Subject: Powered ankle brace for our drop-foot experiments

We are a university research group studying how people with drop foot walk. We need a powered ankle-foot orthosis for the right leg, to try out control methods on volunteers of about 80 kg. We will build five a year for our own use, and our technicians will assemble and repair them.

The brace has to lift the toes in swing and help at push-off. We need 42 N·m at the ankle continuously and 100 N·m for a stumble, at up to 180 degrees a second, over 38 degrees of travel. At least 15 of those degrees must be toes down from an upright shank. We control torque rather than position, so we must be able to read it. The wearer must also be able to move the ankle with the power off. The limit of toe lift differs between people: it must be settable from 8 to 18 degrees, and must hold even if the controller fails.

We supply a cast of the leg. The ankle axis lies 91 mm above the sole, with its inner end turned forward by about 14 degrees. The brace is worn in a shoe, whose back we can cut open. It must end below the knee, with nothing more than 480 mm above the floor, and weigh no more than 2.5 kg on the leg.

Amplifier, supply and computer stay on our bench. They give 48 V at 4 A continuous (190 W) and 10 A peak, and 5 V for sensors.

Use is indoors on a dry treadmill, always supervised, at about one stride a second. Each brace should manage 50 hours of walking before an overhaul.

Bought parts, material and machining should stay under 9,000 euros a brace.

Please tell us openly where a target cannot be met.

**Design reasoning**

### What the ankle asks of the drive

42 N·m at 180 degrees/s (3.14 rad/s) is 132 W at the joint, from a 190 W supply. Push-off loads the brace hardest. Toe lift moves only a foot and shoe, but a blocked foot could still meet the full force.

| Layout | For | Against |
|---|---|---|
| Motor and gearbox beside the ankle | Short | About 210:1 from a 0.2 N·m motor; stands out sideways and twists one side wall |
| Motor on the bench, cable to the heel | Least mass on the leg | Sheath friction changes with every bend, which spoils torque control and free movement |
| **Motor and ball screw behind the calf** | Slim; loads both sides; does not lock | Lever changes with ankle angle |

I take the third. The motor hangs in a yoke behind the calf, and two rods run down to a ball joint at the heel. From heel ball to motor top is 381 mm. Leaning 13.5 degrees with the ball 54 mm above the floor, the motor ends near 427 mm; the cuff ends near 430 mm.

### Torque against speed

The lever about the ankle is 77 mm with the toes up and 98 mm with them down. The frameless motor gives 0.2 N·m at 4 A, 0.48 N·m at 10 A and 8,400 rpm. On a 2 mm lead at about 89% efficiency:

| | Needed at 77 mm | Available |
|---|---|---|
| Rated | 42 / 0.077 = 545 N | 0.2 × 2π / 0.002 × 0.89 = 560 N |
| Peak | 1,300 N | 0.48 × 2π / 0.002 × 0.89 = 1,340 N |

Speed is 8,400 / 60 × 2 = 280 mm/s. That makes 180 degrees/s only where the lever is below 89 mm; at 98 mm it is 164. A 2.5 mm lead would cure this but leave about 34 N·m. Torque comes first, so I keep 2 mm and report the shortfall. A question to the research group: will 164 degrees/s do at that end, or is the speed worth the torque?

Fifty hours is 180,000 strides. Two full 60 mm strokes each make 60 turns, or 10.8 million in all. At 560 N that asks for a dynamic rating of 560 × ∛10.8 = 1.24 kN. The ground 8 × 2 screw has 1.4 kN, 2.3 kN static and 8,500 rpm. An angular contact pair in the motor mount takes its thrust both ways.

### Reading torque through springs

A load cell in a stiff drive would read force, but every heel strike would go straight into the screw. Instead the nut pushes the output rods through four die springs of 75 N/mm, preloaded by 4.5 mm. Together they give 300 N/mm, so peak force moves them 4.5 mm. A 17 mm potentiometer reads that movement. Two posts stop the nut plate at 7.5 mm and 1,800 N, below the screw's static rating.

The screw's 0.48 N·m puts only 0.48 / 0.04 = 12 N on each guide rod. Plain acetal clip bushes can carry that and serve the cost limit; linear ball bearings would cost more and need hard steel rods. The four rods are carbon fibre, 86 g in all; in steel they would weigh about 435 g, which would take most of the slack under the mass limit.

### Getting the force into a plastic shell

Laminated carbon shells would be stiffer, but hand lay-up for each wearer works against the cost limit. I use polypropylene drawn over lasts made from the cast, with 5 mm walls. The side walls open by 3 degrees so that each shell leaves its last.

The yoke's thrust acts 35.5 mm off the calf shell: 560 N × 35.5 mm = 20 N·m. A steel stay inside the shell takes it and spreads it to two wide bushes, about 100 mm apart. A shorter stay does the same at the heel, with one bush and a hub of its own. Both lie in formed channels under foam, away from the leg.

The ankle axis lies 96 − 5 = 91 mm above the sole, as asked, and is skewed by about 14 degrees, so the heel also moves a little sideways. The yoke therefore swivels on a 12 mm pin, and the heel has a ball joint.

### A hinge that is soft but does not sink

Polyurethane flexures join the shells without a hinge to align. In push-off, however, each side carries about 560 / 2 = 280 N of thrust, which would squash a soft waist. A 6 mm steel ball at each pivot takes it between two acetal seats: 280 N on about 24 mm² is 12 MPa. The flexures only hold the shells together. Their pockets are separate milled caps, because pockets formed into the shell would lock on the last.

### Limits that need no controller

Two padded M5 screws in the support plate end the toe lift. Each turn is 0.8 mm, about half a degree, and they set the limit from 20 down to 5 degrees. Set screws pin the plate to its guide rods, so the stop does not hang on friction. Rubber buffers in the mount end the other way. Six Hall switches along the stroke give the controller its zero and its limits at the stops. Both end switches trip just as the rubber is met, which brings all 38 degrees under power; 1 mm earlier at each end would cost about 1.3 degrees. Braked from full speed, the nut then overruns by 3.6 mm into the springs, 3.6 × 300 = 1,080 N and below peak force; the switches' trip points are to be checked.

### Materials and processes at five a year

No mould pays at this volume.

| Pieces | Material | Process and what it asks |
|---|---|---|
| Shells | PP | Drawn over lasts, then routed; needs draft |
| Joint caps, thrust seats | PP; acetal | Milled on a carrier |
| Stays | 42CrMo4 | Milled; swivel pin ground |
| Yoke, output block | Aluminium 7075-T6 | Milled |
| Mount, can, motor cap | Aluminium 6061-T6 | Turned; aligned seats cut in one chucking |
| Nut, spring and support plates | Aluminium 6061-T6 | Milled |
| Posts, sleeves, rotor shaft | Stainless 303 | Turned |
| Rod and fork bushes | Acetal | Turned and slit |
| Pads, liners | Foam | Cut from sheet |

Motor kit, screw, bearings, springs, rods, flexures, ball joint and potentiometer are bought.

### Leads across a moving carriage

Eight motor leads leave through one grommet and end in two latching plugs. The potentiometer's 1.5 mm lead crosses the stroke in a rolling loop of 15 mm radius, ten times its diameter, clamped at both ends. It joins the switch board, which has one socket for the controller.

### Assembly and service

1. Join the shells with seats, balls, flexures and caps. The calf stay goes in first, and the yoke goes on its pin last.
2. Build the spring carriage. The post screws draw on the preload.
3. Pin and clamp the guide rods in the support plate while they still turn freely, then bond them into the mount.
4. Bond the output rods 12 mm deep in the heel block. At peak, 675 N over π × 9.5 × 12 mm is 1.9 MPa, slightly more beside the slit.
5. Fit rotor, stator and cap; hang the actuator on its two trunnions and fix the heel stud.

The actuator comes off by two trunnion screws with their sleeves, and the stud's nut, which lies under the heel liner.

### Check against the brief

| Target | Verdict |
|---|---|
| 42 N·m continuous | Not yet shown: 560 N × 77 mm = 43 N·m at the shortest lever, if screw, bearings and bushes together reach 89%; below 87% the motor must be stronger, so force and heat at 4 A are to be measured; shells and flexures to be tested, with toe lift held to 11 N·m until then |
| 100 N·m peak | Not yet met: the drive gives it at just under 10 A only with the same 89%, and the foot shell may yield at one edge; shells and flexures to be tested |
| 180 degrees/s | Missed toward toes down: 164 at the end |
| 38 degrees, 15 down | Met: 38 between the stops, of which 18 down, and all under power, as the end switches trip just at the rubber; their trip points are to be checked |
| Readable torque | Met in range: 7.5 mm to the posts, 8.5 mm to the wiper's end; accuracy to be tested |
| Free with power off | To be tested; nothing in the drive locks, but the 105 g rotor acts on the rods like about 116 kg, so the effort at walking pace must be worked out first, and the drive given a release if it is too great |
| Toe-lift limit, 8 to 18 degrees | Range met: 5 to 20, mechanical; the limit switches ahead of it come only every 5 degrees, so settings between them need a switch that moves with the stop; a blow at full speed, also unbraked, to be tested |
| 480 mm height | Met: about 430 mm with the foot flat |
| 2.5 kg | Met as modelled: 1.82 kg design mass; a sum of the pieces comes nearer 2.1 kg, which leaves about 0.4 kg for the cover and the thicker foot shell, both still to be weighed |
| Worn in a shoe | To be tested with the wearer's shoe, its back cut open round the heel joint |
| 48 V, 4 A and 10 A | Power met by calculation: 132 W / 0.89 = 148 W at the motor shaft, which leaves 42 W of the 190 W for losses in motor and amplifier; the currents suffice only if the drive reaches 87% |
| 50 hours | Met for the screw by calculation, 1.24 kN of 1.4 kN; the rest to be tested |
| 9,000 euros | Not costed; quotes for parts, material and machining are still to be added up; served by drawn shells, plain bushes and stock parts |

Weak spots:

- **Shells at peak.** I estimate that the foot shell's edge ahead of the ankle passes polypropylene's yield a little, and that the heel hubs come near it. Inspect the shells after a stumble. The foot shell must be drawn from thicker sheet, worked out and load-tested to stay below yield at 100 N·m; that costs mass and room in the shoe, and the joint fittings and heel hubs, cut for a 5 mm wall, must follow its thickness.
- **Flexures against a blocked foot.** Rated toe-lift force pulls 280 N through a waist of 8 × 5.2 mm, or 6.7 MPa. Until this is tested, also with a foot blocked at speed, the controller holds the force in that direction to 140 N: 1.7 MPa, and 140 N × 77 mm = 11 N·m, where a foot and shoe ask for about 2. The rotor's momentum can pass that limit: with the foot blocked at full speed, the nut's overrun of 3.6 mm gives up to 1,080 N, or 540 N on each waist and 13 MPa, if it is braked at once; unbraked and with the motor still pushing, it can strike the posts, which takes 1,800 N, or 22 MPa, and the blow itself adds to that. Flexures that cannot take this need a tie beside them. The test with a blocked foot therefore comes first, without a wearer, and holds up release to volunteers.
- **Screw speed.** The motor runs within about 1% of the screw's limit, so the amplifier must cap it at 8,400 rpm.
- **Open carriage.** It has pinch points and no guard, and supervision does not keep fingers out. A light cover must enclose carriage and rods; below the support plate it must be a bellows, as the heel block rises 60 mm toward it, and unclip for setting the toe lift. Its mass and clearance are to be worked out.

### Still able to pinch and to yield

The model below has neither the cover nor the thicker foot shell. Both hold up its release to volunteers, as does the test of the flexures with a foot blocked at speed.

design.py (build123d, millimetres) builds the pieces and their assembly, and ends with product, the parts list, where each made piece names the folder of its shop programs. Its other words: bodies: what moves as one, the first standing still; joins: how the copies of a body hold; joints: a tree, each at 0 in the pose drawn; stops: copies that meet at the end of a range; loops: pins that close a linkage; couples: gears, screws, belts and cables; springs: their two ends; cables: drawn only; order: each copy with the way it comes from, and how far; show: about six seconds of the product at work; stands: false if it is held, hung or bolted down; in_place: wound, tied or threaded where it sits; yearly: how many are made in a year; spec: the ratings, loads, sizes and flows of such a product; drives: what moves each axis; tools: tool points with their payload; unit: two parts of one bought reducer or screw. Part 1 of 3:

FILE: design.py
"""Active ankle-foot orthosis: a hinged polypropylene brace with a series elastic actuator behind the calf."""

import functools
import math
from bisect import bisect
from itertools import accumulate

from build123d import *


# ---- Axes. x runs toward the toes; the outer side of this right leg is -y. Side -1 is the outer side, 1 the inner.
SIDES = (-1, 1)
ANKLE = (57, 0, 96)
JOINT_SKEW = (11, 3.5)  # the inner joint lies this far ahead of and above the middle, the outer one behind and below
JOINT_HALF_SPAN = 45  # over the shells
JOINT_LEAN, JOINT_ARM = 14, 17  # of the line through a joint's two screws; from its pivot to each
JOINT_BEND = 18  # the flexures are straight in the middle of the range, and bend this far each way
CALF_LEAN = 19
TRUNNION = (33, 0, 354.5)
ACTUATOR_LEAN, YOKE_LEAN = 13.5, 23.5
BALL_DROP = 309  # trunnion to heel ball
STROKE_IN, STROKE_OUT = 58, 2  # to 18 degrees toes down and 20 up
CUSHION = 2.5  # what the rubber stops give beyond that when struck at full speed
SPRING_TRAVEL, SPRING_STOP = 4.5, 7.5  # at peak force, which is the springs' preload too, and where the posts stop the nut

# ---- Shells
WALL = 5
DRAFT = 3  # the side walls open toward their edges instead of curling in, to leave the last
CALF_DRAW, FOOT_DRAW = 0, 33  # the way that each last leaves its shell, in degrees above x
# A row is one U-section: x and z of its bottom, outer and inner half width, depth of the outer and inner curve, fullness,
# and depth of the channel in its bottom, in which a padded stay lies level with the wall that bears on the leg.
CALF_ROWS = [
    (-65, 346, 60, 60, 56, 56, 2.1, 0), (-60, 332, 55.5, 55.5, 56, 56, 2.1, 0), (-58, 319, 53.5, 53.5, 56, 56, 2.1, 1),
    (-61, 303, 55, 55, 55, 55, 2.1, 4), (-65, 279, 55.5, 55.5, 54, 54, 2.1, 8), (-68, 256, 55.5, 55.5, 55, 55, 2.1, 10),
    (-68, 234, 55, 55, 55, 55, 2.1, 11), (-64, 212, 54, 53.5, 55, 55, 2.1, 9.5), (-60, 191, 52, 51.5, 54, 54, 2.1, 8.5),
    (-56, 169, 49, 48.5, 53, 53, 2.1, 7.5), (-53, 146, 46, 45.5, 51, 52, 2.1, 6), (-51, 122, 43, 42.5, 50, 51, 2.1, 4.5),
    (-50, 98, 41, 40.5, 48, 50, 2.1, 3), (-49.5, 73, 40, 40, 47, 49, 2.1, 1), (-52, 46, 41, 41, 44, 48, 2.2, 0),
    (-56.5, 8, 41.5, 40.5, 42, 48, 2.3, 0), (-59, -30, 41.5, 40.5, 42, 46, 2.3, 0)]
FOOT_ROWS = [
    (3, 117, 20, 19, 80, 80, 2, 0), (-6.5, 89.5, 24.5, 23, 80, 80, 2, 0), (-14, 70, 29.5, 28, 84, 87, 2, 0),
    (-20.5, 55, 35.5, 32, 79, 85, 2, 6.5), (-23.5, 40, 39, 35.5, 74, 82, 2, 10), (-24.5, 22, 39.5, 37.5, 72, 82, 2, 10),
    (-20, 9, 39.5, 38.5, 72, 84, 2.1, 7), (-10, 2.2, 40, 39, 74, 88, 2.2, 2), (4, 0.3, 40.5, 39, 74, 90, 2.3, 0),
    (30, 0.7, 42, 39, 60, 82, 2.5, 0), (60, 4, 44.5, 38.5, 48, 72, 2.6, 0), (86, 4, 49.5, 38, 40, 62, 2.8, 0),
    (116, 1.5, 55, 38, 35, 52, 3, 0), (150, 0.2, 60.5, 38, 28, 34, 3.3, 0), (190, 0.1, 68, 39.5, 28, 24, 3.4, 0),
    (230, 1, 73, 42.5, 29, 23, 3.4, 0), (270, 4.5, 74, 43.5, 29, 23, 3.4, 0), (296, 7.5, 74, 43.5, 29, 23, 3.4, 0)]
CHANNEL_FLAT, CHANNEL_FLANK = 10.5, 16  # half width of its floor, and width of each flank
# Trim lines: corners with their radii, seen from the side, and from above for the toe plate.
CUFF_TOP, CALF_HEM, HEEL_RIM = 330.5, 12, 88
CALF_TRIM = {
    -1: [(-85, CUFF_TOP, 0), (37, CUFF_TOP, 26), (25.5, 228, 300), (17, 140, 600), (13, 50, 300), (7.5, -3.5, 9),
         (-12, -6, 16), (-34, 4, 40), (-50, CALF_HEM, 20), (-85, CALF_HEM, 0)],
    1: [(-85, CUFF_TOP, 0), (24, CUFF_TOP, 26), (25, 240, 300), (21.5, 195, 600), (16.5, 110, 400), (17, 56, 80),
        (27.5, 11, 14), (6, 8, 16), (-22, 17, 40), (-48, CALF_HEM, 20), (-85, CALF_HEM, 0)]}
FOOT_TRIM = {
    -1: [(-45, HEEL_RIM, 0), (2, HEEL_RIM, 40), (16, 91.5, 40), (47, 91.5, 16), (62, 85, 24), (82, 53, 32), (147, 47, 28),
         (169, 7.5, 14), (230, 8.5, 100), (300, 15, 0)],
    1: [(-45, HEEL_RIM, 0), (-1, HEEL_RIM, 20), (14, 86, 30), (62, 99, 16), (79, 94, 16), (89, 62, 30), (146, 54, 80),
        (180, 37, 30), (196, 8, 16), (230, 8.5, 100), (300, 15, 0)]}
TOE_TRIM = [(150, -76, 0), (168, -61, 20), (222, -54, 150), (264, -34, 45), (275, -4, 28), (258, 24, 32), (207, 30, 30), (186, 54, 0)]
CALF_BOSS_FLAT = 12.5  # radius
SOLE_FLATS = [(20, 0, 14), (172, -5, 18)]  # x, y, radius: it stands on heel and ball

# ---- Ankle joints
CAP_D, CAP_HEIGHT = 32, 8  # the flexure's pocket is a cap of its own, as a formed one would lock on the last
CAP_RIM, BLISTER_D, BLISTER_CROWN, BLISTER_FOOT = 2, 22, 4, 2
HOOD_END = (5, 30)  # above this height the hood slopes back by this angle, clear of the other cap
PEG_D, PEG_L, PEG_R, PEG_ANGLES = 8, WALL - 0.2, 11.5, (45, 135)  # two pegs key each cap to its shell
FLEXURE_END, FLEXURE_WAIST, FLEXURE_T = 14, 8, 6
FLEXURE_HOLLOW = (20, 0.8)  # on its waist's inner face: radius, depth
# The flexures hold the shells together. The thrust goes through a steel ball at each pivot, in the middle of the wall, between two acetal seats
THRUST_BALL, THRUST_PLAY = 6, 0.06
SEAT_T, SEAT_PLUG, SEAT_PLUG_AT = 2, 12, (0, -14)  # a disc that backs the wall, and its plug, which bears in a notch of the wall's edge
POCKET_W, POCKET_DEPTH = 14.2, 5.9
FLANGE_NUT_D, FLANGE_NUT_L, FLANGE_NUT_HEAD = 6, SEAT_T + WALL + CAP_HEIGHT, (12, 0.8)  # through seat, wall, eye and cap, so that the screw seats on it
FLANGE_NUT_HOLE = 6.1
PAD_D, PAD_T = 32, 3

# ---- Strap. Its pieces stand on the outer rivet: x forward, y up, z out of the wall.
RIVET_AT, STRAP_DROOP = (-7, 59, 273), 10
RIVET_D, RIVET_HOLE, RIVET_GRIP = 5, 5.2, WALL + 5
DISC_D, DISC_T = 37, 3
TAB_W, TAB_T, TAB_NOSE, TAB_POINT, TAB_SHOULDER = 50, 1, 11, 14, 10
LOOP_WIRE, LOOP_BARS, LOOP_SPAN, LOOP_RADIUS, LOOP_GAP = 2.5, (21.5, 34), 57.5, 5, 0.2
STRAP_W, STRAP_T, STRAP_TAIL = 50, 1, 16
STRAP_SEAM, STRAP_SEAMS = (0.6, 0.3), (-18, 0, 18)  # width, depth; along its middle and each edge
STRAP_LEAD, STRAP_CORNER, STRAP_BOW, STRAP_TURN = 13.5, 8, 50, 55  # straight from the fold, two radii, turn at a corner
FOLD_R = DISC_T / 2  # inside the folds of tab and strap
TAB_FOLD = LOOP_BARS[0] + LOOP_WIRE / 2 - FOLD_R
STRAP_FOLD = TAB_FOLD + 2 * FOLD_R + TAB_T + STRAP_T + 0.5

# ---- Yoke and the fittings in the shells
YOKE_REACH, YOKE_HALF_W, YOKE_T, YOKE_H, YOKE_CORNER = 35, 30.5, 5, 14, 15
YOKE_EYE, YOKE_NECK = 16, 6  # round the trunnions, and the radius from eye to arm
YOKE_BORE = 12  # for the trunnion bushes
SWIVEL_BUSH = (12, 14, 17, 20, 1)  # bore, outside, length, flange, its thickness
SWIVEL_HUB, SWIVEL_CORNERS = (18, 19), (3.2, 1.5)  # width, height; fillet at the back, chamfer toward the motor
BRIDGE_FULL, NOSE_FILLET = 16, 1  # the yoke's back keeps the hub's height this far to each side, and tapers to the arms; the nose's root
SWIVEL_NOSE, SWIVEL_WAY, SWIVEL_GAP = (18, 6), 21, 0.5  # the hub runs on through a hole in the shell, which the yoke clears
SWIVEL_FLOAT, PIN_FILLET, SWIVEL_THREAD = 0.1, 1, 8  # play at each end
SWIVEL_CAP, SWIVEL_NOTCH = (15, 2.5), (21, 22, 5.5)  # the mount's notch: from its axis, width, radius
# A steel stay in each shell's channel takes the actuator's force and moment, and hands them to the plastic by two wide bushes
STAY_W, STAY_T, STAY_PAD, STAY_HUB, STAY_FLANGE = 20, 5, 22, 14, (25, 2)
STAY_NIP = 0.1  # the flanges squeeze the wall this much, and then metal meets metal
CALF_STAY_SCREWS = [(40, -3.2, 4), (-60, -20.3, -14.5)]  # from the boss: up, outward, slope
CALF_STAY_BOW = (400, -8.4, -WALL - 12)  # its face toward the leg: radius, slope, and outward at the boss
HEEL_STAY_L, HEEL_STAY_T, HEEL_TILT = 28, 8, 1.5  # thickness at the stud; the tilt centres the ball joint's swing
HEEL_NUT_SEAT = (14.5, -WALL - 1.6)  # for the stud's nut and its socket spanner
LINER_W, LINER_LAP = 24, 2  # foam over each stay, and past its ends
TRUNNION_D, TRUNNION_FLANGE = 10, (15.5, 1.5)
# Each trunnion's shoulder is clamped on the mount's flat with 2.5 kN, which holds 4.5 N m against 2.3 at peak; the pilot only centres it
TRUNNION_PILOT, TRUNNION_SUNK = 6, 3
PRESS, PLAY = 0.04, 0.04  # on diameter: a bush in its seat, a shaft in its bore

# ---- Motor. From here on z is measured along the screw, up from the trunnion.
CAN_D, CAN_BORE, CAN_BOTTOM, CAN_TOP = 57, 54, 11, 67
CAN_LEDGE = (52, 3)  # under the stator
STACK_BOTTOM, STACK_TOP, STATOR_BORE, WINDING_D, WINDING_H = 24, 50, 28.4, 42, 5  # a motor kit, wound to order
STATOR_TEETH = 12  # its tie holes lie behind teeth
ROTOR_D, ROTOR_BORE, ROTOR_TOP = 27.4, 12, 54
SHAFT_HUB, SHAFT_BOTTOM, SHAFT_NECK, SHAFT_TOP, SET_SCREW_Z = 14, 19.2, 8.5, 72.5, 22
SHAFT_FLOAT = 0.5  # in the rear bearing
TIE_CIRCLE, TIE_ANGLE, TIE_SEAT = 46, 15, 64.5  # four screws draw cap and can onto the mount
LID_BOTTOM, LID_TOP, LID_BOSS, LID_HUB, LID_HOLE = 62, 68, (12, 71), (26, 59), 7
REAR_BEARING, REAR_BEARING_Z = (6, 8.9, 15, 5), 61  # bore, over the inner ring, outside, width
BOARD_D, BOARD_BORE, BOARD_T, BOARD_SCREW_R = 38, 11, 1.6, 10.3
HALL_R, HALL_PAD_R, HALL_PAD_PITCH = 12, 16, 2
LEAD_ANGLE, LEAD_Z, LEAD_HOLE, LEAD_SLOT = 222, 60.5, 8, (14, 66.5)
MOUNT_BOTTOM, MOUNT_FLAT, MOUNT_FLAT_TOP, MOUNT_SPIGOT_TOP = -5.5, 25, 8.5, 14
MOUNT_RECESS, MOUNT_LIP = 36, 12
THRUST_BEARING, THRUST_Z = (6, 9, 17, 6), -2.5
THRUST_TOP = THRUST_Z + 2 * THRUST_BEARING[3]
RETAINER_D, RETAINER_BORE, RETAINER_T, RETAINER_CIRCLE = 34, 13.5, 3, 25  # its screws are tightened in turn, to 0.6 N m and no more
SPACER_D, SPACER_BORE, SPACER_L = 9, 6.1, 2

# ---- Screw, rods and plates. A plate's x runs through the guide rods, its y through the output rods.
SCREW_D, SCREW_LEAD, SCREW_END, SCREW_TIP = 8, 2, -163.5, -173
TRACK_R, TRACK_CIRCLE, TRACK_TURNS = 0.65, 8.2, 76  # for balls of 1.2
JOURNAL_D, JOURNAL_TOP, DRIVE_D, DRIVE_FLAT, DRIVE_TOP = 6, 19, 5, 2, 29
NUT_D, NUT_L, NUT_FLANGE, NUT_CIRCLE, NUT_ANGLES = 14, 12, (27, 18, 4), 21, (30, 150, 210, 330)
ROD_D, ROD_HOLE, ROD_R, ROD_TURN = 9.5, 9.53, 20, 45
GUIDE_TOP = 7
ROD_PIN = (4, 8, 4.1, 0.5)  # a set screw pins each guide rod in the support plate: size, length, its hole in the rod, lead-in
PLATE_FACE, LOBE_R, PLATE_FILLET = 20, 8.5, 2.2
EAR_L, EAR_ROOT, EAR_SCREW, EAR_SEAT, SLIT = 11, ROD_R - LOBE_R, 7.5, 24, 1.5  # of the rod clamps
SPRING_PLATE_T, SPRING_PLATE_BOSS, SCREW_WAY = 6.5, 10, 10
SUPPORT_Z, SUPPORT_T, SUPPORT_BOSS = -175, 10, 13
SPARE_THREAD = 4  # of the M3 hole in its outer face
BUSH_D, BUSH_BORE, BUSH_FLANGE = 12, 9.58, (15, 1)
BUSH_BARB, BUSH_SLIT, BUSH_PLAY, BARB_ROOM = (12.6, 1.3), 2.5, 0.2, 13.5  # the bushes clip into their seats
TIP_BUSH = (6, 8, 8, 12, 1)  # bore, outside, length, flange, its thickness
NUT_PLATE_Z, WEB_T, NUT_PLATE_T, WEB_FACE, WEB_LOBE, WEB_HOLE = -100, 5, 15, 18, 9, 10
FORK_HALF_W, FORK_TIP, FORK_L = 10, (22.5, 7.5), 11
SPRING_D, SPRING_BORE, SPRING_FITTED, SPRING_WIRE, SPRING_PITCH = 18.3, 9.9, 27.5, 2.8, 5
SPRING_FREE = SPRING_FITTED + SPRING_TRAVEL
UPPER_PLATE_Z, LOWER_PLATE_Z = NUT_PLATE_Z + SPRING_FITTED, NUT_PLATE_Z - WEB_T - SPRING_FITTED
CARRIAGE_TOP, CARRIAGE_MID = UPPER_PLATE_Z + SPRING_PLATE_BOSS, NUT_PLATE_Z - WEB_T / 2
# Two posts hold the spring plates at their distance, and their shoulders stop the nut plate
POST_R, POST_D, POST_NECK, POST_THREAD, POST_L = 16.5, 5.5, 3.2, 11, UPPER_PLATE_Z - LOWER_PLATE_Z
POST_NOTCH, POST_ROOM = 3.6, 6.5  # for its neck, and for its ends and screw heads
BUFFER_D, BUFFER_L, BUFFER_Z = 10, 6, CARRIAGE_TOP + STROKE_IN  # two rubber buffers end the inward stroke
BUFFER_SUNK, BUFFER_ROOM, MOUNT_RELIEF = 0.5, 13, BUFFER_Z + CUSHION + 0.2  # their seats, room to bulge, room for the clamps
# Two padded stop screws end the toe lift. Down on their shoulders they allow 20 degrees; each turn up takes off 0.5, as far as 5
STOP_AT, STOP_D, STOP_THREAD, STOP_NUT_SEAT = (6, 7), 8, 12.5, (13, 2)
STOP_SCREW_L, STOP_RISE, STOP_NUT_H = 45, 23.5, 2.5
STOP_L = LOWER_PLATE_Z - SPRING_PLATE_T - STROKE_OUT - BUFFER_L - SUPPORT_Z - SUPPORT_T
BLOCK_TOP, BLOCK_W, BLOCK_END_H, BLOCK_H, BLOCK_KEEL = -260, 16, 12, 26, 5
# The output rods are bonded in the block's bare seats. Its screws only close the seats on them, with 2 N m and no more
BLOCK_ROD_DEPTH, BLOCK_SLIT, BLOCK_SCREW = 12, (1, 16), (10, -7)
BLOCK_RELIEF = 4  # a chamfer on the edge that passes the heel as the toes rise
BLOCK_WELL, BLOCK_KEY = (10.5, 17), 8.05  # for the ball socket's screw, and the slot that aims it by its flats
BALL_D, BALL_NECK, STUD_REACH, STUD_L = 10, (5.5, 6.5), 14, 14  # ball and thread
SHANK_D, SHANK_L, SHANK_FLATS, SHANK_THREAD = 10, 25, (8, 6), 11.5  # DIN 71802, size 10

# ---- Spring sensor. Its pieces stand on the plates' outer face: x forward, y up the screw from the web, z outward.
BRACKET_W, BRACKET_WAIST, BRACKET_T, BRACKET_SCREW_X = 14, 11.5, 1, 4.6  # a clear strip
BRACKET_SCREW_Y = UPPER_PLATE_Z + SPRING_PLATE_T / 2 - CARRIAGE_MID
SENSOR_W, SENSOR_ENDS, SENSOR_T, SENSOR_SCREW = 11, (-10.5, 10.5), 3.5, (3.4, -8.5)
SENSOR_COVER, SENSOR_WINDOW, SENSOR_SEAM = 0.7, (4, 5, 1.5), (0.4, 0.3, -3)  # the window's and the seam's two sizes, and their y
WIPER_D, WIPER_L, WIPER_TRAVEL = 2, 4, 17
BRACKET_SLOT, BRACKET_CABLE_WAY = (20, 2.6), (-17.5, 8, 2.6)

# ---- Stroke board: a strip from mount to support plate, behind the far output rod. Its x runs across, toward the outer side, its y up the screw
STRIP_SIDES, STRIP_ENDS, STRIP_HEAD = (-23, -11), (SUPPORT_Z, 8), (-30, -6)  # the head's far side and lower edge
STRIP_SCREWS = [(-3, 4), (-10, 4), (-3, SUPPORT_Z + SUPPORT_T / 2)]  # two in the mount, one in the support plate
STRIP_THREAD, STRIP_SPACER = 7, (3.2, 6, MOUNT_FLAT - PLATE_FACE)  # bore, outside, length
SPACER_EDGE, SPACER_LEAD = 0.2, 0.15
MAGNET = (10, 15, 3)  # a ring round the far output rod, its north face on the lower plate's underside: bore, outside, height
MAGNET_TOP = LOWER_PLATE_Z - SPRING_PLATE_BOSS
# Each Hall switch comes on just after the ring has passed it, where the field reverses steeply. Five south-pole switches come on as the toes rise,
# 5 degrees apart from upright, and a north-pole one at the toes' lower end
SWITCH_PASSED, SWITCH_LEAD, SWITCH_PITCH, LIFT_SWITCHES = 1, 0, 7.5, 5  # how far past it the ring is then, and how far before its stop: the end ones trip as the rubber is met
SOCKET, SOCKET_AT, SOCKET_PINS = (12, 8.3, 9.6), (-23, 2), (2, 5, 2)  # for the controller's lead: width, height, depth; pitch, columns, rows
# The spring sensor's lead crosses the stroke in a rolling loop, between a clamp on the lower plate and one on a lug of the board
LEAD_CLAMP, LEAD_CLAMP_CORNER, LEAD_GROOVE = (14, SPRING_PLATE_T, 3), 1, (2, 1.3)  # width, height, thickness; the groove is shallower than the lead
LOOP_CLAMP_AT, LOOP_DROP, STRIP_LUG = (-30, -77), 2, (-38, -82, -55)  # straight under the header; the lug's side and ends
HEADER, HEADER_AT, LEAD_PLUG = (8, 6, 4.8), (-30, -60), (6.4, 7, 3.2)  # the lead's plug goes in from below: width, height, depth

# ---- Leads and plugs, in the actuator's frame
PHASE_D, HALL_D, SENSOR_CABLE_D = 1.5, 1, 1.5
TIE_AT, TIE_BUNDLE = (-35, -26, 25), 5
PLUG_L, PLUG_T, PLUG_TURN = 20.5, 6.5, 20
PLUGS = {3: (14.5, 4.2, (-80.5, -26, -109), 8), 5: (19.5, 3.6, (-48, -35, -122), 15)}  # ways: width, pitch, place, lean

COARSE = {1.6: 0.35, 2: 0.4, 3: 0.5, 4: 0.7, 5: 0.8, 6: 1}
WASHERS = {5: (5.3, 10, 1), 6: (6.4, 25, 1.5)}  # ISO 7089, and a penny washer: bore, outside, thickness
UP, DOWN = (Align.CENTER, Align.CENTER, Align.MIN), (Align.CENTER, Align.CENTER, Align.MAX)


# ---- Places
def on_wall(x, y, z, lean):
    """A place on a shell's side wall: z out of the wall, y up and leaning forward."""
    return Pos(x, y, z) * Rot(0, 0, math.copysign(DRAFT, y)) * Rot(0, lean, 0) * Rot(0, 0, 180 * (y > 0)) * Rot(90, 0, 0)


def facing(angle, radius, z, across=0):
    """A place on a face that looks away from the z axis: its z outward, its y upward."""
    return Rot(0, 0, angle + 90) * Pos(across, -radius, z) * Rot(90, 0, 0)


def ring(diameter, count, start=0):
    return [(diameter / 2 * math.cos(a), diameter / 2 * math.sin(a)) for a in (math.radians(start + 360 * k / count) for k in range(count))]


CALF = Pos(ANKLE) * Rot(0, CALF_LEAN, 0)
YOKE = Pos(TRUNNION) * Rot(0, YOKE_LEAN, 0)
ACTUATOR = Pos(TRUNNION) * Rot(0, ACTUATOR_LEAN, 0)
PLATES = ACTUATOR * Rot(0, 0, ROD_TURN)
BALL = (ACTUATOR * Pos(0, 0, -BALL_DROP)).position
CALF_BOSS = YOKE * Pos(YOKE_REACH + SWIVEL_GAP, 0, 0) * Rot(0, -90, 0)
HEEL_BOSS = Pos(BALL) * Rot(0, -90 - HEEL_TILT, 0) * Pos(0, 0, -STUD_REACH)
CALF_STAY_SEATS = [Pos(x, 0, z) * Rot(0, slope, 0) for x, z, slope in CALF_STAY_SCREWS]
PIVOT_BACK = JOINT_ARM * math.sin(math.radians(JOINT_BEND / 2))  # behind the line through the screws
JOINTS = [Pos(ANKLE) * on_wall(s * JOINT_SKEW[0], s * JOINT_HALF_SPAN, s * JOINT_SKEW[1], JOINT_LEAN) * Pos(s * PIVOT_BACK, 0) for s in SIDES]
PIVOTS = [joint * Pos(0, 0, -WALL / 2) for joint in JOINTS]
FLEXURES = [joint * Rot(0, 0, 180 * (s > 0)) for joint, s in zip(JOINTS, SIDES)]
UPPER_SEATS = [joint * Rot(0, 0, s * JOINT_BEND / 2) * Pos(0, JOINT_ARM) for joint, s in zip(JOINTS, SIDES)]
LOWER_SEATS = [joint * Rot(0, 0, 180 - s * JOINT_BEND / 2) * Pos(0, JOINT_ARM) for joint, s in zip(JOINTS, SIDES)]
RIVETS = [CALF * on_wall(RIVET_AT[0], s * RIVET_AT[1], RIVET_AT[2], STRAP_DROOP) for s in SIDES]
STAY_SEATS = [HEEL_BOSS * Pos(-HEEL_STAY_L, 0), *(CALF_BOSS * seat for seat in CALF_STAY_SEATS)]
CALF_HOLES = [(CALF.inverse() * place, d) for place, d in [(CALF_BOSS, SWIVEL_WAY), *((seat, FLANGE_NUT_HOLE) for seat in UPPER_SEATS),
                                                           *((rivet, RIVET_HOLE) for rivet in RIVETS), *((seat, STAY_HUB) for seat in STAY_SEATS[1:])]]
FOOT_HOLES = [(HEEL_BOSS, STAY_HUB), *((seat, FLANGE_NUT_HOLE) for seat in LOWER_SEATS), (STAY_SEATS[0], STAY_HUB)]
PEGS = [ring(2 * PEG_R, 1, a)[0] for a in PEG_ANGLES]
GUIDE_RODS, OUTPUT_RODS = ring(2 * ROD_R, 2), ring(2 * ROD_R, 2, 90)
MOUNT_RODS, MOUNT_BUFFERS = ring(2 * ROD_R, 2, ROD_TURN), ring(2 * ROD_R, 2, ROD_TURN + 90)
POSTS, POST_HOLES = ring(2 * POST_R, 2, -ROD_TURN), ring(2 * POST_R, 4, -ROD_TURN)  # four holes, as the lower plate is turned over
STOPS = [(s * STOP_AT[0], s * STOP_AT[1]) for s in SIDES]
PIN_SEATS = [facing(90 * s, ROD_R + LOBE_R, SUPPORT_BOSS / 2) for s in SIDES]
TIES, RETAINER_SCREWS, BOARD_SCREWS = ring(TIE_CIRCLE, 4, TIE_ANGLE), ring(RETAINER_CIRCLE, 3), ring(2 * BOARD_SCREW_R, 2, 90)
NUT_SCREWS = [ring(NUT_CIRCLE, 1, a)[0] for a in NUT_ANGLES]
TRUNNION_SEATS = [facing(90 * s, MOUNT_FLAT, 0) for s in SIDES]
SENSOR_SIDE = 270 - ROD_TURN  # the plates' face that looks toward -y
BRACKET_SEATS = [facing(s * SENSOR_SIDE, PLATE_FACE, SPRING_PLATE_T / 2, t * BRACKET_SCREW_X) for s in SIDES for t in SIDES]
BRACKET_SCREWS = [(s * BRACKET_SCREW_X, t * BRACKET_SCREW_Y) for t in SIDES for s in SIDES]
SENSOR_SCREWS = [(s * SENSOR_SCREW[0], SENSOR_SCREW[1]) for s in SIDES]
WIPER_SEAT = facing(SENSOR_SIDE, WEB_FACE, -WEB_T / 2)
STRIP = facing(180, MOUNT_FLAT, 0)
STRIP_SEATS = [STRIP * Pos(at) for at in STRIP_SCREWS]
SPARE_SEAT = facing(-ROD_TURN, PLATE_FACE, SUPPORT_T / 2)
SPACER_SEAT = Rot(0, 0, 90 - ROD_TURN) * Pos(0, 0, -SUPPORT_Z) * STRIP_SEATS[2] * Pos(0, 0, -STRIP_SPACER[2])  # on the support plate
LEAD_CLAMP_SCREWS = [(s * BRACKET_SCREW_X, 0) for s in SIDES]
MAGNET_Z, SWITCH_X = MAGNET_TOP - MAGNET[2] / 2, -ROD_R * math.cos(math.radians(ROD_TURN))
HEADER_PINS_AT = (HEADER_AT[0], HEADER_AT[1] + 2)
SWITCH_HEIGHTS = [*(MAGNET_Z - STROKE_OUT + SWITCH_LEAD + SWITCH_PASSED + k * SWITCH_PITCH for k in range(LIFT_SWITCHES)),
                  MAGNET_Z + STROKE_IN - SWITCH_LEAD - SWITCH_PASSED]
BLOCK_SEATS = [facing(0, BLOCK_W / 2, BLOCK_SCREW[1], s * BLOCK_SCREW[0]) for s in SIDES]
SET_SCREW_SEAT = facing(0, SHAFT_HUB / 2, SET_SCREW_Z)
LEAD_EXIT = facing(LEAD_ANGLE, CAN_D / 2, LEAD_Z)
THRUST_FLOOR = THRUST_TOP - 0.4  # the retainer clamps the outer rings before it meets the mount


def ear_seats(boss):
    """Where the two clamp screws of a plate bear."""
    return [facing(90 * s, EAR_SEAT, boss / 2, -s * EAR_SCREW) for s in SIDES]


# ---- Shared features
def rounded(corners):
    """A face from corners (x, y, radius)."""
    with BuildSketch() as sketch:
        with BuildLine():
            FilletPolyline([c[:2] for c in corners], radius=[c[2] for c in corners], close=True)
        make_face()
    return sketch.sketch


def chamfered(corners):
    """Corners (radius, z) as points; a third number chamfers that corner."""
    points = []
    for before, corner, after in zip(corners[-1:] + corners, corners, corners[1:] + corners[:1]):
        here = Vector(corner[:2])
        points += [here + (Vector(p[:2]) - here).normalized() * corner[2] for p in (before, after)] if corner[2:] else [here]
    return [(p.X, p.Y) for p in points]


def half_section(corners):
    """The half section of a turned piece."""
    with BuildSketch(Plane.XZ) as sketch:
        with BuildLine():
            Polyline(chamfered(corners), close=True)
        make_face()
    return sketch.sketch


def tapped(size, depth):
    """A blind tapped hole down from each current place, with the drilled length under the thread."""
    Cylinder(size / 2, depth, align=DOWN, mode=Mode.SUBTRACT)
    Cylinder((size - COARSE[size]) / 2, depth + 2 * COARSE[size], align=DOWN, mode=Mode.SUBTRACT)


def bored(diameter, depth, lead_in=0.0):
    """A flat-bottomed hole down from each current place."""
    Cylinder(diameter / 2, depth, align=DOWN, mode=Mode.SUBTRACT)
    if lead_in:
        Cone(diameter / 2, diameter / 2 + lead_in, lead_in, align=DOWN, mode=Mode.SUBTRACT)


# ---- Shells
def even(rows, step):
    """Rows at even steps, on a smooth curve through the given ones."""
    gaps = [math.dist(a[:2], b[:2]) for a, b in zip(rows, rows[1:])]
    rates = [[(v - u) / h for u, v in zip(a, b)] for a, b, h in zip(rows, rows[1:], gaps)]
    slopes = [rates[0], *([(p * k + q * h) / (h + k) for p, q in zip(a, b)] for a, b, h, k in zip(rates, rates[1:], gaps, gaps[1:])), rates[-1]]
    run, out = [0, *accumulate(gaps)], []
    count = round(run[-1] / step)
    for s in (run[-1] * i / count for i in range(count + 1)):
        k = min(bisect(run, s), len(gaps)) - 1
        t, h = (s - run[k]) / gaps[k], gaps[k]
        out.append([(1 + 2 * t) * (1 - t) ** 2 * a + t * (1 - t) ** 2 * h * p + t * t * (3 - 2 * t) * b + t * t * (t - 1) * h * q
                    for a, b, p, q in zip(rows[k], rows[k + 1], slopes[k], slopes[k + 1])])
    return out


def eased(share):
    """From 0 to 1 with level ends."""
    f = min(max(share, 0), 1)
    return f * f * (3 - 2 * f)


def flank(width, depth, fullness, channel, length, count=24):
    """Points (rise, half width) up one side of a U-section: out of the channel, a full curve, then a straight wall, all with draft."""
    turns = [k * math.pi / 400 for k in range(201)]
    fine = [(depth * (1 - abs(math.cos(a)) ** (2 / fullness)), width * math.sin(a) ** (2 / fullness)) for a in turns] + [(length, width)]
    fine = [(rise + channel * eased((y - CHANNEL_FLAT) / CHANNEL_FLANK), y + rise * math.tan(math.radians(DRAFT))) for rise, y in fine]
    run, out = [0, *accumulate(math.dist(a, b) for a, b in zip(fine, fine[1:]))], []
    for s in (run[-1] * (k / count + (k / count) ** 4) / 2 for k in range(1, count + 1)):
        i = min(bisect(run, s), len(run) - 1) - 1
        out.append([a + (b - a) * (s - run[i]) / (run[i + 1] - run[i]) for a, b in zip(fine[i], fine[i + 1])])
    return out


def bossed(point, seats, draw):
    """The point moved toward each seat's plane: fully within its flat, fading over its blend. A flat may run on along its x; one on a side wall runs out along the draw."""
    for seat, flat, blend, run in seats:
        height = (point - seat.origin).dot(seat.z_dir)
        arm = point - seat.origin - seat.z_dir * height
        arm -= seat.x_dir * min(max(arm.dot(seat.x_dir), 0), run)
        if abs(seat.z_dir.Y) > 0.5:
            arm -= draw * max(arm.dot(draw), 0)
        if abs(height) < 36:
            point -= seat.z_dir * height * (1 - eased((arm.length - flat) / blend))
    return point


def sculpted(rows, draw_angle, seats, wall):
    """A solid lofted through U-sections, with flat seats blended in; with a wall, the room inside it."""
    draw = Vector(1, 0, 0).rotate(Axis.Y, -draw_angle)
    net = []
    for x, z, outer, inner, outer_depth, inner_depth, fullness, channel in even(rows, 4):
        keel, length = Vector(x, 0, z), max(outer_depth, inner_depth) + 75
        near, far = ([keel + draw * rise + Vector(0, side * y, 0) for rise, y in flank(width, depth, fullness, channel, length)]
                     for side, width, depth in zip(SIDES, (outer, inner), (outer_depth, inner_depth)))
        net.append([bossed(point, seats, draw) for point in (*near[::-1], keel, *far)])
    wires = []
    for i, row in enumerate(net):
        points = []
        for k, point in enumerate(row):
            along = net[i + 1][k] - net[i - 1][k] if 0 < i < len(net) - 1 else Vector(0, 1, 0).cross(draw)
            across = row[min(k + 1, len(row) - 1)] - row[max(k - 1, 0)]
            points.append(point + along.cross(across).normalized() * wall)
        wires.append(Wire([Edge.make_spline(points, parameters=list(range(len(points)))), Edge.make_line(points[-1], points[0])]))
    return Solid.make_loft(wires)


@functools.cache
def calf_body(wall=0):
    sizes = [(CALF_BOSS_FLAT, 17), *[(CAP_D / 2 + 1, 18)] * 2, *[(DISC_D / 2, 24)] * 2, *[(STAY_FLANGE[0] / 2 + 1, blend) for blend in (14, 30)]]
    return sculpted(CALF_ROWS, CALF_DRAW, [(Plane(place), *size, 0) for (place, _), size in zip(CALF_HOLES, sizes)], wall)


@functools.cache
def foot_body(wall=0):
    joints = [(Plane(place), CAP_D / 2 + 1, 31, 0) for place in LOWER_SEATS]
    soles = [(Plane((x, y, 0)), radius, 20, 0) for x, y, radius in SOLE_FLATS]
    return sculpted(FOOT_ROWS, FOOT_DRAW, [*joints, *soles, (Plane(STAY_SEATS[0]), STAY_FLANGE[0] / 2 + 1, 17, HEEL_STAY_L)], wall)


def wall_holes(holes):
    """Through the wall at each seat; an ankle seat has two more, for its cap's pegs, and a notch for its thrust seat."""
    for place, diameter in holes:
        with Locations(place):
            Cylinder(diameter / 2, 3 * WALL, mode=Mode.SUBTRACT)
            if diameter == FLANGE_NUT_HOLE:
                with Locations(*PEGS):
                    Cylinder(PEG_D / 2, 3 * WALL, mode=Mode.SUBTRACT)
                with Locations(SEAT_PLUG_AT):
                    Cylinder(SEAT_PLUG / 2, 3 * WALL, mode=Mode.SUBTRACT)


def calf_offcut(side):
    return rounded([*CALF_TRIM[side], (-85, -60, 0), (120, -60, 0), (120, 380, 0), (-85, 380, 0)])


def foot_offcut(side):
    return rounded([*FOOT_TRIM[side], (420, 15, 0), (420, 260, 0), (-45, 260, 0)])


def toe_offcut():
    return rounded([*TOE_TRIM, (186, 100, 0), (400, 100, 0), (400, -100, 0), (150, -100, 0)])


def make_calf_shell():
    with BuildPart() as shell:
        add(calf_body())
        for side in SIDES:
            extrude(Plane.XZ * calf_offcut(side), 90, dir=(0, side, 0), mode=Mode.SUBTRACT)
        add(calf_body(WALL), mode=Mode.SUBTRACT)
        wall_holes(CALF_HOLES)
    return shell.part


def make_foot_shell():
    with BuildPart() as shell:
        add(foot_body())
        for side in SIDES:
            extrude(Plane.XZ * foot_offcut(side), 90, dir=(0, side, 0), mode=Mode.SUBTRACT)
        extrude(Pos(0, 0, -5) * toe_offcut(), 60, dir=(0, 0, 1), mode=Mode.SUBTRACT)
        add(foot_body(WALL), mode=Mode.SUBTRACT)
        wall_holes(FOOT_HOLES)
    return shell.part


# ---- Ankle joints
HOOD_TOP = CAP_D / 2 - (CAP_HEIGHT - HOOD_END[0]) * math.tan(math.radians(HOOD_END[1]))
CAP_MOUTH = 11  # the pocket narrows behind the flexure's eye and keys it in the cap


def hooded(diameter, width):
    """Round the flexure's eye, and on toward the hinge."""
    with BuildSketch() as plan:
        Circle(diameter / 2)
        Rectangle(width, CAP_D, align=(Align.CENTER, Align.MAX))
    return plan.sketch


def make_joint_cap():
    with BuildPart() as cap:
        Box(3 * CAP_D, 3 * CAP_D, CAP_RIM, align=UP)
        extrude(hooded(BLISTER_D, BLISTER_D), CAP_HEIGHT)
        flanks = cap.edges().filter_by(lambda edge: edge.center().Y > 1 - CAP_D and edge.center().length < CAP_D).group_by(Axis.Z)
        fillet(flanks[-1], BLISTER_CROWN)
        fillet(flanks[0], BLISTER_FOOT - 0.01)
        revolve(half_section([(0, 0), (CAP_D / 2, 0), (CAP_D / 2, HOOD_END[0]), (HOOD_TOP, CAP_HEIGHT), (0, CAP_HEIGHT)]), Axis.Z, mode=Mode.INTERSECT)
        with Locations(*PEGS):
            Cylinder((PEG_D - PLAY) / 2, PEG_L, align=DOWN)
        chamfer(cap.edges().group_by(Axis.Z)[0], 0.4)
        extrude(hooded(POCKET_W, CAP_MOUTH), POCKET_DEPTH, mode=Mode.SUBTRACT)
        Hole(FLANGE_NUT_HOLE / 2)
    return cap.part


def make_ankle_flexure():
    (radius, depth), arms = FLEXURE_HOLLOW, [Rot(0, 0, s * (90 - JOINT_BEND / 2)) for s in SIDES]
    eyes, neck = [arm * Pos(JOINT_ARM, 0) for arm in arms], CAP_MOUTH - 0.2
    with BuildPart() as flexure:
        with BuildSketch():
            with Locations(*eyes):
                Circle(FLEXURE_END / 2)
            with Locations(*arms):
                Rectangle(JOINT_ARM, neck, align=(Align.MIN, Align.CENTER))
            Circle(neck / 2)
            with Locations((FLEXURE_WAIST / 2 + 12, 0)):
                Circle(12, mode=Mode.SUBTRACT)
            with Locations((-FLEXURE_WAIST / 2 - 40, 0)):
                Circle(40, mode=Mode.SUBTRACT)
            with Locations(*eyes):
                Circle(FLANGE_NUT_D / 2, mode=Mode.SUBTRACT)
        extrude(amount=FLEXURE_T)
        fillet(flexure.faces().sort_by(Axis.Z)[-1].outer_wire().edges(), 1.5)
        with Locations((0, 0, depth - radius)):
            Cylinder(radius, 2 * FLEXURE_END, rotation=(0, 90, 0), mode=Mode.SUBTRACT)
    return flexure.part


def make_thrust_seat():
    """Its disc lies on the wall's inner face, z = 0; its plug holds half of the ball's socket."""
    with BuildPart() as seat:
        with Locations(SEAT_PLUG_AT):
            Cylinder((SEAT_PLUG - PLAY) / 2, PEG_L, align=UP)
        chamfer(seat.edges().sort_by(Axis.Z)[-1], 0.4)
        Cylinder(CAP_D / 2, 2 * WALL, mode=Mode.INTERSECT)
        Cylinder(CAP_D / 2, SEAT_T, align=DOWN)
        Hole(FLANGE_NUT_HOLE / 2)
        with Locations((0, -JOINT_ARM, WALL / 2)):
            Sphere((THRUST_BALL + THRUST_PLAY) / 2, mode=Mode.SUBTRACT)
    return seat.part


def make_thrust_ball():
    with BuildPart() as ball:
        Sphere(THRUST_BALL / 2)
    return ball.part


def make_flange_nut():
    (head, t), r = FLANGE_NUT_HEAD, FLANGE_NUT_D / 2
    with BuildPart() as nut:
        revolve(half_section([(2, -t), (head / 2, -t, 0.4), (head / 2, 0), (r, 0), (r, FLANGE_NUT_L, 0.3), (2, FLANGE_NUT_L)]), Axis.Z)
        with Locations((0, 0, -t)):
            Box(head, 1, 0.8, mode=Mode.SUBTRACT)  # driver slot
    return nut.part


def make_ankle_pad():
    with BuildPart() as pad:
        Cylinder(PAD_D / 2, PAD_T, align=UP)
    return pad.part


# ---- Strap
def make_anchor_disc():
    with BuildPart() as disc:
        Cylinder(DISC_D / 2, DISC_T, align=UP)
        Hole(RIVET_HOLE / 2)
    return disc.part


def tab_leaf():
    """One leaf of the tab, from its nose round the rivet to the fold."""
    half = TAB_W / 2
    with BuildSketch() as leaf:
        add(rounded([(TAB_FOLD, half, 0), (TAB_SHOULDER, half, 6), (-TAB_POINT, 0, TAB_NOSE), (TAB_SHOULDER, -half, 6), (TAB_FOLD, -half, 0)]))
        Circle(RIVET_HOLE / 2, mode=Mode.SUBTRACT)
    return leaf.sketch


def make_strap_tab():
    with BuildPart() as tab:
        for z in (0, TAB_T + DISC_T):
            extrude(Pos(0, 0, z) * tab_leaf(), TAB_T, dir=(0, 0, 1))
        with BuildSketch(Plane.XZ):
            with Locations((TAB_FOLD, TAB_T + FOLD_R)):
                Circle(FOLD_R + TAB_T)
                Circle(FOLD_R, mode=Mode.SUBTRACT)
                Rectangle(10, 10, align=(Align.MAX, Align.CENTER), mode=Mode.SUBTRACT)
        extrude(amount=TAB_W / 2, both=True)
    return tab.part


def make_strap_loop():
    (rear, front), half = LOOP_BARS, LOOP_SPAN / 2
    with BuildPart() as loop:
        with BuildLine():
            FilletPolyline((rear, LOOP_GAP / 2), (rear, half), (front, half), (front, -half), (rear, -half), (rear, -LOOP_GAP / 2), radius=LOOP_RADIUS)
        with BuildSketch(Plane((rear, LOOP_GAP / 2, 0), z_dir=(0, 1, 0))):
            Circle(LOOP_WIRE / 2)
        sweep()
    return loop.part


def strap_runs():
    """The strap's middle line, seen from above, as (straight, radius, turn): from its free end back to the loop, through it, and round the shin to the inner rivet."""
    draft, turn, gap = math.radians(DRAFT), math.radians(STRAP_TURN - DRAFT), DISC_T + STRAP_T
    span = 2 * RIVET_AT[1] + (DISC_T + STRAP_T) * math.cos(draft) + 2 * (STRAP_FOLD + STRAP_LEAD) * math.sin(draft)
    slant = (span / 2 - STRAP_CORNER * (math.cos(draft) - math.cos(turn)) - STRAP_BOW * math.cos(turn)) / math.sin(turn)
    bow = 180 + 2 * DRAFT - 2 * STRAP_TURN
    last = STRAP_FOLD + STRAP_LEAD + DISC_T * math.tan(draft) + STRAP_TAIL
    return [(slant - 8, STRAP_BOW + gap, -bow), (slant, STRAP_CORNER + gap, -STRAP_TURN), (STRAP_LEAD, gap / 2, -180),
            (STRAP_LEAD, STRAP_CORNER, STRAP_TURN), (slant, STRAP_BOW, bow), (slant, STRAP_CORNER, STRAP_TURN), (last, 0, 0)]


def traced(start, heading, runs, thickness):
    """The band of that thickness along (straight, radius, turn) runs."""
    with BuildSketch() as band:
        with BuildLine():
            ends = []
            for side in SIDES:
                way = Vector(1, 0).rotate(Axis.Z, heading)
                first = at = Vector(start) + Vector(-way.Y, way.X) * side * thickness / 2
                for straight, radius, turn in runs:
                    at = Line(at, at + way * straight) @ 1
                    if turn:
                        at = JernArc(at, way, radius - math.copysign(thickness / 2, turn) * side, turn) @ 1
                        way = way.rotate(Axis.Z, turn)
                ends.append((first, at))
            for pair in zip(*ends):
                Line(*pair)
        make_face()
    return band.sketch


def strap_start():
    """Place and heading of the strap's free end, found from its fold in the loop."""
    way = Vector(1, 0).rotate(Axis.Z, -DRAFT)
    at = Vector(0, -RIVET_AT[1]) + way * STRAP_FOLD + Vector(way.Y, -way.X) * (1.5 * STRAP_T + DISC_T)
    at, heading = at + way * STRAP_LEAD, -DRAFT
    for straight, radius, turn in strap_runs()[1::-1]:
        centre = at + Vector(0, radius).rotate(Axis.Z, heading)
        heading -= turn
        at = centre + Vector(straight, -radius).rotate(Axis.Z, heading)
    return at, heading + 180


def make_strap():
    (start, heading), (width, depth) = strap_start(), STRAP_SEAM
    outer_face = [(straight, radius - math.copysign(STRAP_T / 2, turn), turn) for straight, radius, turn in strap_runs()]
    seam = traced(start + Vector(0, STRAP_T / 2).rotate(Axis.Z, heading), heading, outer_face[:3], 2 * depth)
    with BuildPart() as strap:
        extrude(traced(start, heading, strap_runs(), STRAP_T), STRAP_W / 2, both=True)
        for z in STRAP_SEAMS:
            extrude(Pos(0, 0, z) * seam, width / 2, both=True, mode=Mode.SUBTRACT)
        with Locations(on_wall(0, RIVET_AT[1], 0, 0)):
            Cylinder(RIVET_HOLE / 2, 4 * DISC_T, mode=Mode.SUBTRACT)
    return strap.part


def make_hook_and_loop():
    (start, heading), (straight, radius, turn), step = strap_start(), strap_runs()[0], (DISC_T + STRAP_T) / 2
    runs = [(straight, radius - step, turn), (strap_runs()[1][0] - 2, 0, 0)]
    with BuildPart() as tape:
        extrude(traced(start + Vector(0, -step).rotate(Axis.Z, heading), heading, runs, DISC_T), STRAP_W / 2, both=True)
    return tape.part


def make_rivet():
    r, tip = RIVET_D / 2, -RIVET_GRIP - 3
    with BuildPart() as rivet:
        with BuildSketch(Plane.XZ):
            with BuildLine():
                Polyline((0, 1.5), (0, tip + 4), (1.75, tip + 3.2), (1.75, -RIVET_GRIP - 0.8), (3.3, -RIVET_GRIP - 0.8), (3.75, -RIVET_GRIP - 0.4),
                         (3.75, -RIVET_GRIP), (r, -RIVET_GRIP), (r, 0), (5.5, 0), (5.5, 0.5))
                TangentArc((0, 1.5), (5.5, 0.5), tangent=(1, 0))
            make_face()
        revolve(axis=Axis.Z)
    return rivet.part


# ---- Yoke and the fittings in the shells
HUB_FACE = YOKE_REACH + SWIVEL_NOSE[1] + SWIVEL_BUSH[4] - SWIVEL_BUSH[2]  # toward the motor

def yoke_plan():
    x, y, t, r = YOKE_REACH, YOKE_HALF_W, YOKE_T, YOKE_CORNER
    back, hub, (blend, corner) = -YOKE_EYE / 2, SWIVEL_HUB[0] / 2, SWIVEL_CORNERS
    half = [(x, y, r), (back, y, 0), (back, y - t, 0), (x - t, y - t, r - t), (x - t, hub, blend), (HUB_FACE + corner, hub, 0), (HUB_FACE, hub - corner, 0)]
    return rounded(half + [(a, -b, c) for a, b, c in half[::-1]])


def yoke_side():
    with BuildSketch() as side:
        Circle(YOKE_EYE / 2)
        Rectangle(YOKE_REACH + 1, YOKE_H, align=(Align.MIN, Align.CENTER))
        fillet([v for v in side.vertices() if 0 < v.X < YOKE_EYE / 2], YOKE_NECK)
    return side.sketch


def yoke_back():
    """The back that joins the arms, seen along the swivel."""
    top = [(YOKE_HALF_W - YOKE_T, YOKE_H / 2), (BRIDGE_FULL, SWIVEL_HUB[1] / 2)]
    top += [(-y, z) for y, z in top[::-1]]
    with BuildSketch() as back:
        Polygon(*top, *[(-y, -z) for y, z in top], align=None)
    return back.sketch


def make_yoke():
    (nose, nose_l), height = SWIVEL_NOSE, SWIVEL_HUB[1]
    with BuildPart() as yoke:
        extrude(yoke_plan(), height, both=True)
        with Locations(facing(0, YOKE_REACH, 0)):
            Cylinder(nose / 2, nose_l, align=UP)
        fillet(yoke.edges().filter_by(lambda edge: edge.is_closed).sort_by(Axis.X)[0], NOSE_FILLET)
        with BuildPart(mode=Mode.INTERSECT):
            extrude(Plane.XZ * yoke_side(), YOKE_HALF_W + 1, both=True)
            extrude(Plane.YZ.offset(YOKE_REACH - YOKE_CORNER) * yoke_back(), YOKE_REACH)
        with Locations(*[facing(90 * s, YOKE_HALF_W, 0) for s in SIDES]):
            bored(YOKE_BORE, YOKE_T, 0.3)
        with Locations(facing(0, YOKE_REACH + nose_l, 0)):
            bored(SWIVEL_BUSH[1], SWIVEL_BUSH[2], SWIVEL_BUSH[4])
    return yoke.part


def flanged_bush(bore, outside, length, flange, t):
    """A rolled composite bush; its flange stands on z = 0."""
    with BuildPart() as bush:
        revolve(half_section([(bore / 2, t - length), (outside / 2, t - length, 0.4), (outside / 2, 0), (flange / 2, 0), (flange / 2, t), (bore / 2, t)]), Axis.Z)
        fillet(bush.edges().group_by(Axis.Z)[-1].sort_by(SortBy.RADIUS)[0], t)
    return bush.part


def make_swivel_bush():
    return flanged_bush(*SWIVEL_BUSH)


# Half sections of the turned fittings
TRUNNION_BUSH_L = YOKE_HALF_W - MOUNT_FLAT - 0.1
TRUNNION_BUSH = [(TRUNNION_D / 2, -TRUNNION_BUSH_L), ((YOKE_BORE + PRESS) / 2, -TRUNNION_BUSH_L, 0.4), ((YOKE_BORE + PRESS) / 2, 0),
                 (TRUNNION_FLANGE[0] / 2, 0), (TRUNNION_FLANGE[0] / 2, TRUNNION_FLANGE[1], 0.4), (TRUNNION_D / 2, TRUNNION_FLANGE[1])]
SLEEVE_BORE, SLEEVE_TOP = 4.2, YOKE_HALF_W - MOUNT_FLAT + TRUNNION_FLANGE[1] + 0.1
PILOT_END = 0.2 - TRUNNION_SUNK  # clear of its seat's floor, so that the shoulder bears
TRUNNION_SLEEVE = [(SLEEVE_BORE / 2, PILOT_END), ((TRUNNION_PILOT - PLAY) / 2, PILOT_END, 0.3), ((TRUNNION_PILOT - PLAY) / 2, 0),
                   ((TRUNNION_D - PLAY) / 2, 0), ((TRUNNION_D - PLAY) / 2, SLEEVE_TOP, 0.5), (SLEEVE_BORE / 2, SLEEVE_TOP)]
SWIVEL_CAP_HOLE, STAY_BUSH_HOLE = (4.3, 9), (5.3, 11.2)  # countersunk for ISO 10642 M4 and M5


def countersunk(hole, sink, top, bottom):
    """The corners down a countersunk hole."""
    return [(sink / 2, top), (hole / 2, top - (sink - hole) / 2), (hole / 2, bottom)]


SWIVEL_CAP_SECTION = [(SWIVEL_CAP[0] / 2, 0), (SWIVEL_CAP[0] / 2, SWIVEL_CAP[1], 1.5), *countersunk(*SWIVEL_CAP_HOLE, SWIVEL_CAP[1], 0)]
STAY_BUSH = [((STAY_HUB - PLAY) / 2, STAY_NIP - WALL, 0.4), ((STAY_HUB - PLAY) / 2, 0), (STAY_FLANGE[0] / 2, 0), (STAY_FLANGE[0] / 2, STAY_FLANGE[1], 1.5),
             *countersunk(*STAY_BUSH_HOLE, STAY_FLANGE[1], STAY_NIP - WALL)]

# The stays stand on their bosses: z = 0 is the shell's outer face, x is up.
PIN_D, PIN_ROOT = SWIVEL_BUSH[0] - PLAY, SWIVEL_GAP - SWIVEL_NOSE[1] - SWIVEL_BUSH[4] - SWIVEL_FLOAT
PIN_END = PIN_ROOT + SWIVEL_BUSH[2] + 2 * SWIVEL_FLOAT
BOW_R = CALF_STAY_BOW[0]
BOW = Pos(0, 0, CALF_STAY_BOW[2]) * Rot(0, CALF_STAY_BOW[1], 0) * Pos(0, 0, -BOW_R)  # its centre
STAY_ENDS = [(BOW.inverse() * seat * Pos(-way * STAY_PAD / 2, 0, -WALL)).position for seat, way in zip(CALF_STAY_SEATS, SIDES)]
BOW_ENDS = [math.degrees(math.atan2(end.X, end.Z)) for end in STAY_ENDS]
HEEL_SLOPE = math.degrees(math.atan2(HEEL_STAY_T - STAY_T, HEEL_STAY_L))
HEEL_FACE = Pos(0, 0, -WALL - HEEL_STAY_T) * Rot(0, 180 + HEEL_SLOPE, 0)  # toward the heel; its x is down
NUT_SEAT = Pos(0, 0, HEEL_NUT_SEAT[1]) * Rot(180, 0, 0)


def calf_stay_side():
    """From one screw's pad under the swivel to the other's, and back along the leg."""
    upper, lower = ([tuple((seat * Pos(x, 0, -WALL)).position)[::2] for x in (STAY_PAD / 2, -STAY_PAD / 2)] for seat in CALF_STAY_SEATS)
    top, bottom = (tuple((BOW * Rot(0, angle, 0) * Pos(0, 0, BOW_R)).position)[::2] for angle in BOW_ENDS)
    land = SWIVEL_BUSH[3] / 2
    with BuildSketch() as side:
        with BuildLine():
            FilletPolyline(top, *upper, (2 * land, -WALL - 3.4), (land + 2, PIN_ROOT), (-land, PIN_ROOT), (-23, -WALL - 11.3), *lower, bottom, radius=[1, 0, 10, 0, 0, 10, 0, 1])
            RadiusArc(bottom, top, BOW_R)
        make_face()
    return side.sketch


def make_calf_anchor():
    with BuildPart() as anchor:
        extrude(Plane.XZ * calf_stay_side(), STAY_W / 2, both=True)
        with Locations((0, 0, PIN_ROOT)):
            Cylinder(PIN_D / 2, PIN_END - PIN_ROOT, align=UP)
        fillet(anchor.edges().filter_by(lambda edge: edge.is_closed).sort_by(Axis.Z)[0], PIN_FILLET)
        chamfer(anchor.edges().sort_by(Axis.Z)[-1], 0.4)
        with Locations((0, 0, PIN_END)):
            tapped(4, SWIVEL_THREAD)
        with Locations(*CALF_STAY_SEATS):
            bored(5, 3 * WALL)  # tapped M5
    return anchor.part


def heel_stay_plan():
    with BuildSketch() as plan:
        SlotCenterPoint((-HEEL_STAY_L / 2, 0), (0, 0), STAY_W)
    return plan.sketch


def make_heel_plate():
    with BuildPart() as plate:
        extrude(Pos(0, 0, -WALL) * heel_stay_plan(), 2 * HEEL_STAY_T, dir=(0, 0, -1))
        split(bisect_by=Plane(HEEL_FACE), keep=Keep.BOTTOM)
        with Locations((0, 0, -WALL)):
            Cylinder((STAY_HUB - PLAY) / 2, WALL - STAY_NIP, align=UP)
        chamfer(plate.edges().sort_by(Axis.Z)[-1], 0.4)
        Hole(6.1 / 2)
        with Locations(NUT_SEAT):
            Cylinder(HEEL_NUT_SEAT[0] / 2, HEEL_STAY_T, align=UP, mode=Mode.SUBTRACT)
        with Locations((-HEEL_STAY_L, 0, 0)):
            Hole(5 / 2)  # tapped M5
    return plate.part


CALF_LINER_TURN = BOW_ENDS[0] - BOW_ENDS[1] + math.degrees(2 * LINER_LAP / BOW_R)
CALF_LINER_CORNER = 5


def make_calf_liner():
    """Foam on the stay's bow, about the bow's centre."""
    with BuildPart() as liner:
        with BuildSketch(Plane.YZ.rotated((0, -CALF_LINER_TURN / 2, 0))):
            with Locations((0, BOW_R - PAD_T / 2)):
                Rectangle(LINER_W, PAD_T)
        revolve(axis=Axis.Y, revolution_arc=CALF_LINER_TURN)
        fillet(liner.edges().group_by(SortBy.LENGTH)[0], CALF_LINER_CORNER)
    return liner.part


def heel_liner_plan():
    with BuildSketch() as plan:
        SlotCenterPoint((HEEL_STAY_L / 2, 0), (0, 0), LINER_W)
    return plan.sketch


def make_heel_liner():
    with BuildPart() as liner:
        extrude(heel_liner_plan(), PAD_T)
    return liner.part


def make_stay_bush():
    with BuildPart() as bush:
        revolve(half_section(STAY_BUSH), Axis.Z)
    return bush.part


def make_swivel_cap():
    with BuildPart() as cap:
        revolve(half_section(SWIVEL_CAP_SECTION), Axis.Z)
    return cap.part


def make_trunnion_bush():
    with BuildPart() as bush:
        revolve(half_section(TRUNNION_BUSH), Axis.Z)
    return bush.part


def make_trunnion_sleeve():
    with BuildPart() as sleeve:
        revolve(half_section(TRUNNION_SLEEVE), Axis.Z)
    return sleeve.part


# ---- Motor
SPIGOT_R = (CAN_BORE - PLAY) / 2
MOUNT = [(MOUNT_LIP / 2, MOUNT_BOTTOM), (CAN_D / 2, MOUNT_BOTTOM, 0.4), (CAN_D / 2, CAN_BOTTOM), (SPIGOT_R, CAN_BOTTOM),
         (SPIGOT_R, MOUNT_SPIGOT_TOP, 0.5), (MOUNT_RECESS / 2, MOUNT_SPIGOT_TOP), (MOUNT_RECESS / 2, THRUST_FLOOR),
         (THRUST_BEARING[2] / 2, THRUST_FLOOR, 0.4), (THRUST_BEARING[2] / 2, THRUST_Z), (MOUNT_LIP / 2, THRUST_Z)]
CAN = [(CAN_BORE / 2, CAN_BOTTOM, 0.3), (CAN_D / 2, CAN_BOTTOM, 0.2), (CAN_D / 2, CAN_TOP, 0.2), (CAN_BORE / 2, CAN_TOP, 0.3), (CAN_BORE / 2, STACK_BOTTOM),
       (CAN_LEDGE[0] / 2, STACK_BOTTOM), (CAN_LEDGE[0] / 2, STACK_BOTTOM - CAN_LEDGE[1]), (CAN_BORE / 2, STACK_BOTTOM - CAN_LEDGE[1])]
LID_SEAT_TOP = REAR_BEARING_Z + REAR_BEARING[3]
LID_SEAT_R = (REAR_BEARING[2] - 0.01) / 2  # N7
LID = [(LID_SEAT_R, LID_HUB[1], 0.4), (LID_HUB[0] / 2, LID_HUB[1]), (LID_HUB[0] / 2, LID_BOTTOM), (SPIGOT_R, LID_BOTTOM, 0.5),
       (SPIGOT_R, CAN_TOP), (CAN_D / 2, CAN_TOP), (CAN_D / 2, LID_TOP, 0.3), (LID_BOSS[0] / 2, LID_TOP), (LID_BOSS[0] / 2, LID_BOSS[1], 0.5),
       (LID_HOLE / 2, LID_BOSS[1]), (LID_HOLE / 2, LID_SEAT_TOP + 0.5), (6, LID_SEAT_TOP + 0.5), (6, LID_SEAT_TOP), (LID_SEAT_R, LID_SEAT_TOP)]
SHAFT = [(DRIVE_D / 2, SHAFT_BOTTOM, 0.3), (SHAFT_HUB / 2, SHAFT_BOTTOM, 0.4), (SHAFT_HUB / 2, STACK_BOTTOM), ((ROTOR_BORE - PLAY) / 2, STACK_BOTTOM),
         ((ROTOR_BORE - PLAY) / 2, ROTOR_TOP, 0.5), (SHAFT_NECK / 2, ROTOR_TOP), (SHAFT_NECK / 2, REAR_BEARING_Z - SHAFT_FLOAT),
         (REAR_BEARING[0] / 2, REAR_BEARING_Z - SHAFT_FLOAT), (REAR_BEARING[0] / 2, SHAFT_TOP, 0.5), (0, SHAFT_TOP), (0, DRIVE_TOP), (DRIVE_D / 2, DRIVE_TOP)]  # the bore's floor stands on the screw's end
RETAINER = [(RETAINER_BORE / 2, 0), (RETAINER_D / 2, 0), (RETAINER_D / 2, RETAINER_T, 0.3), (RETAINER_BORE / 2, RETAINER_T)]
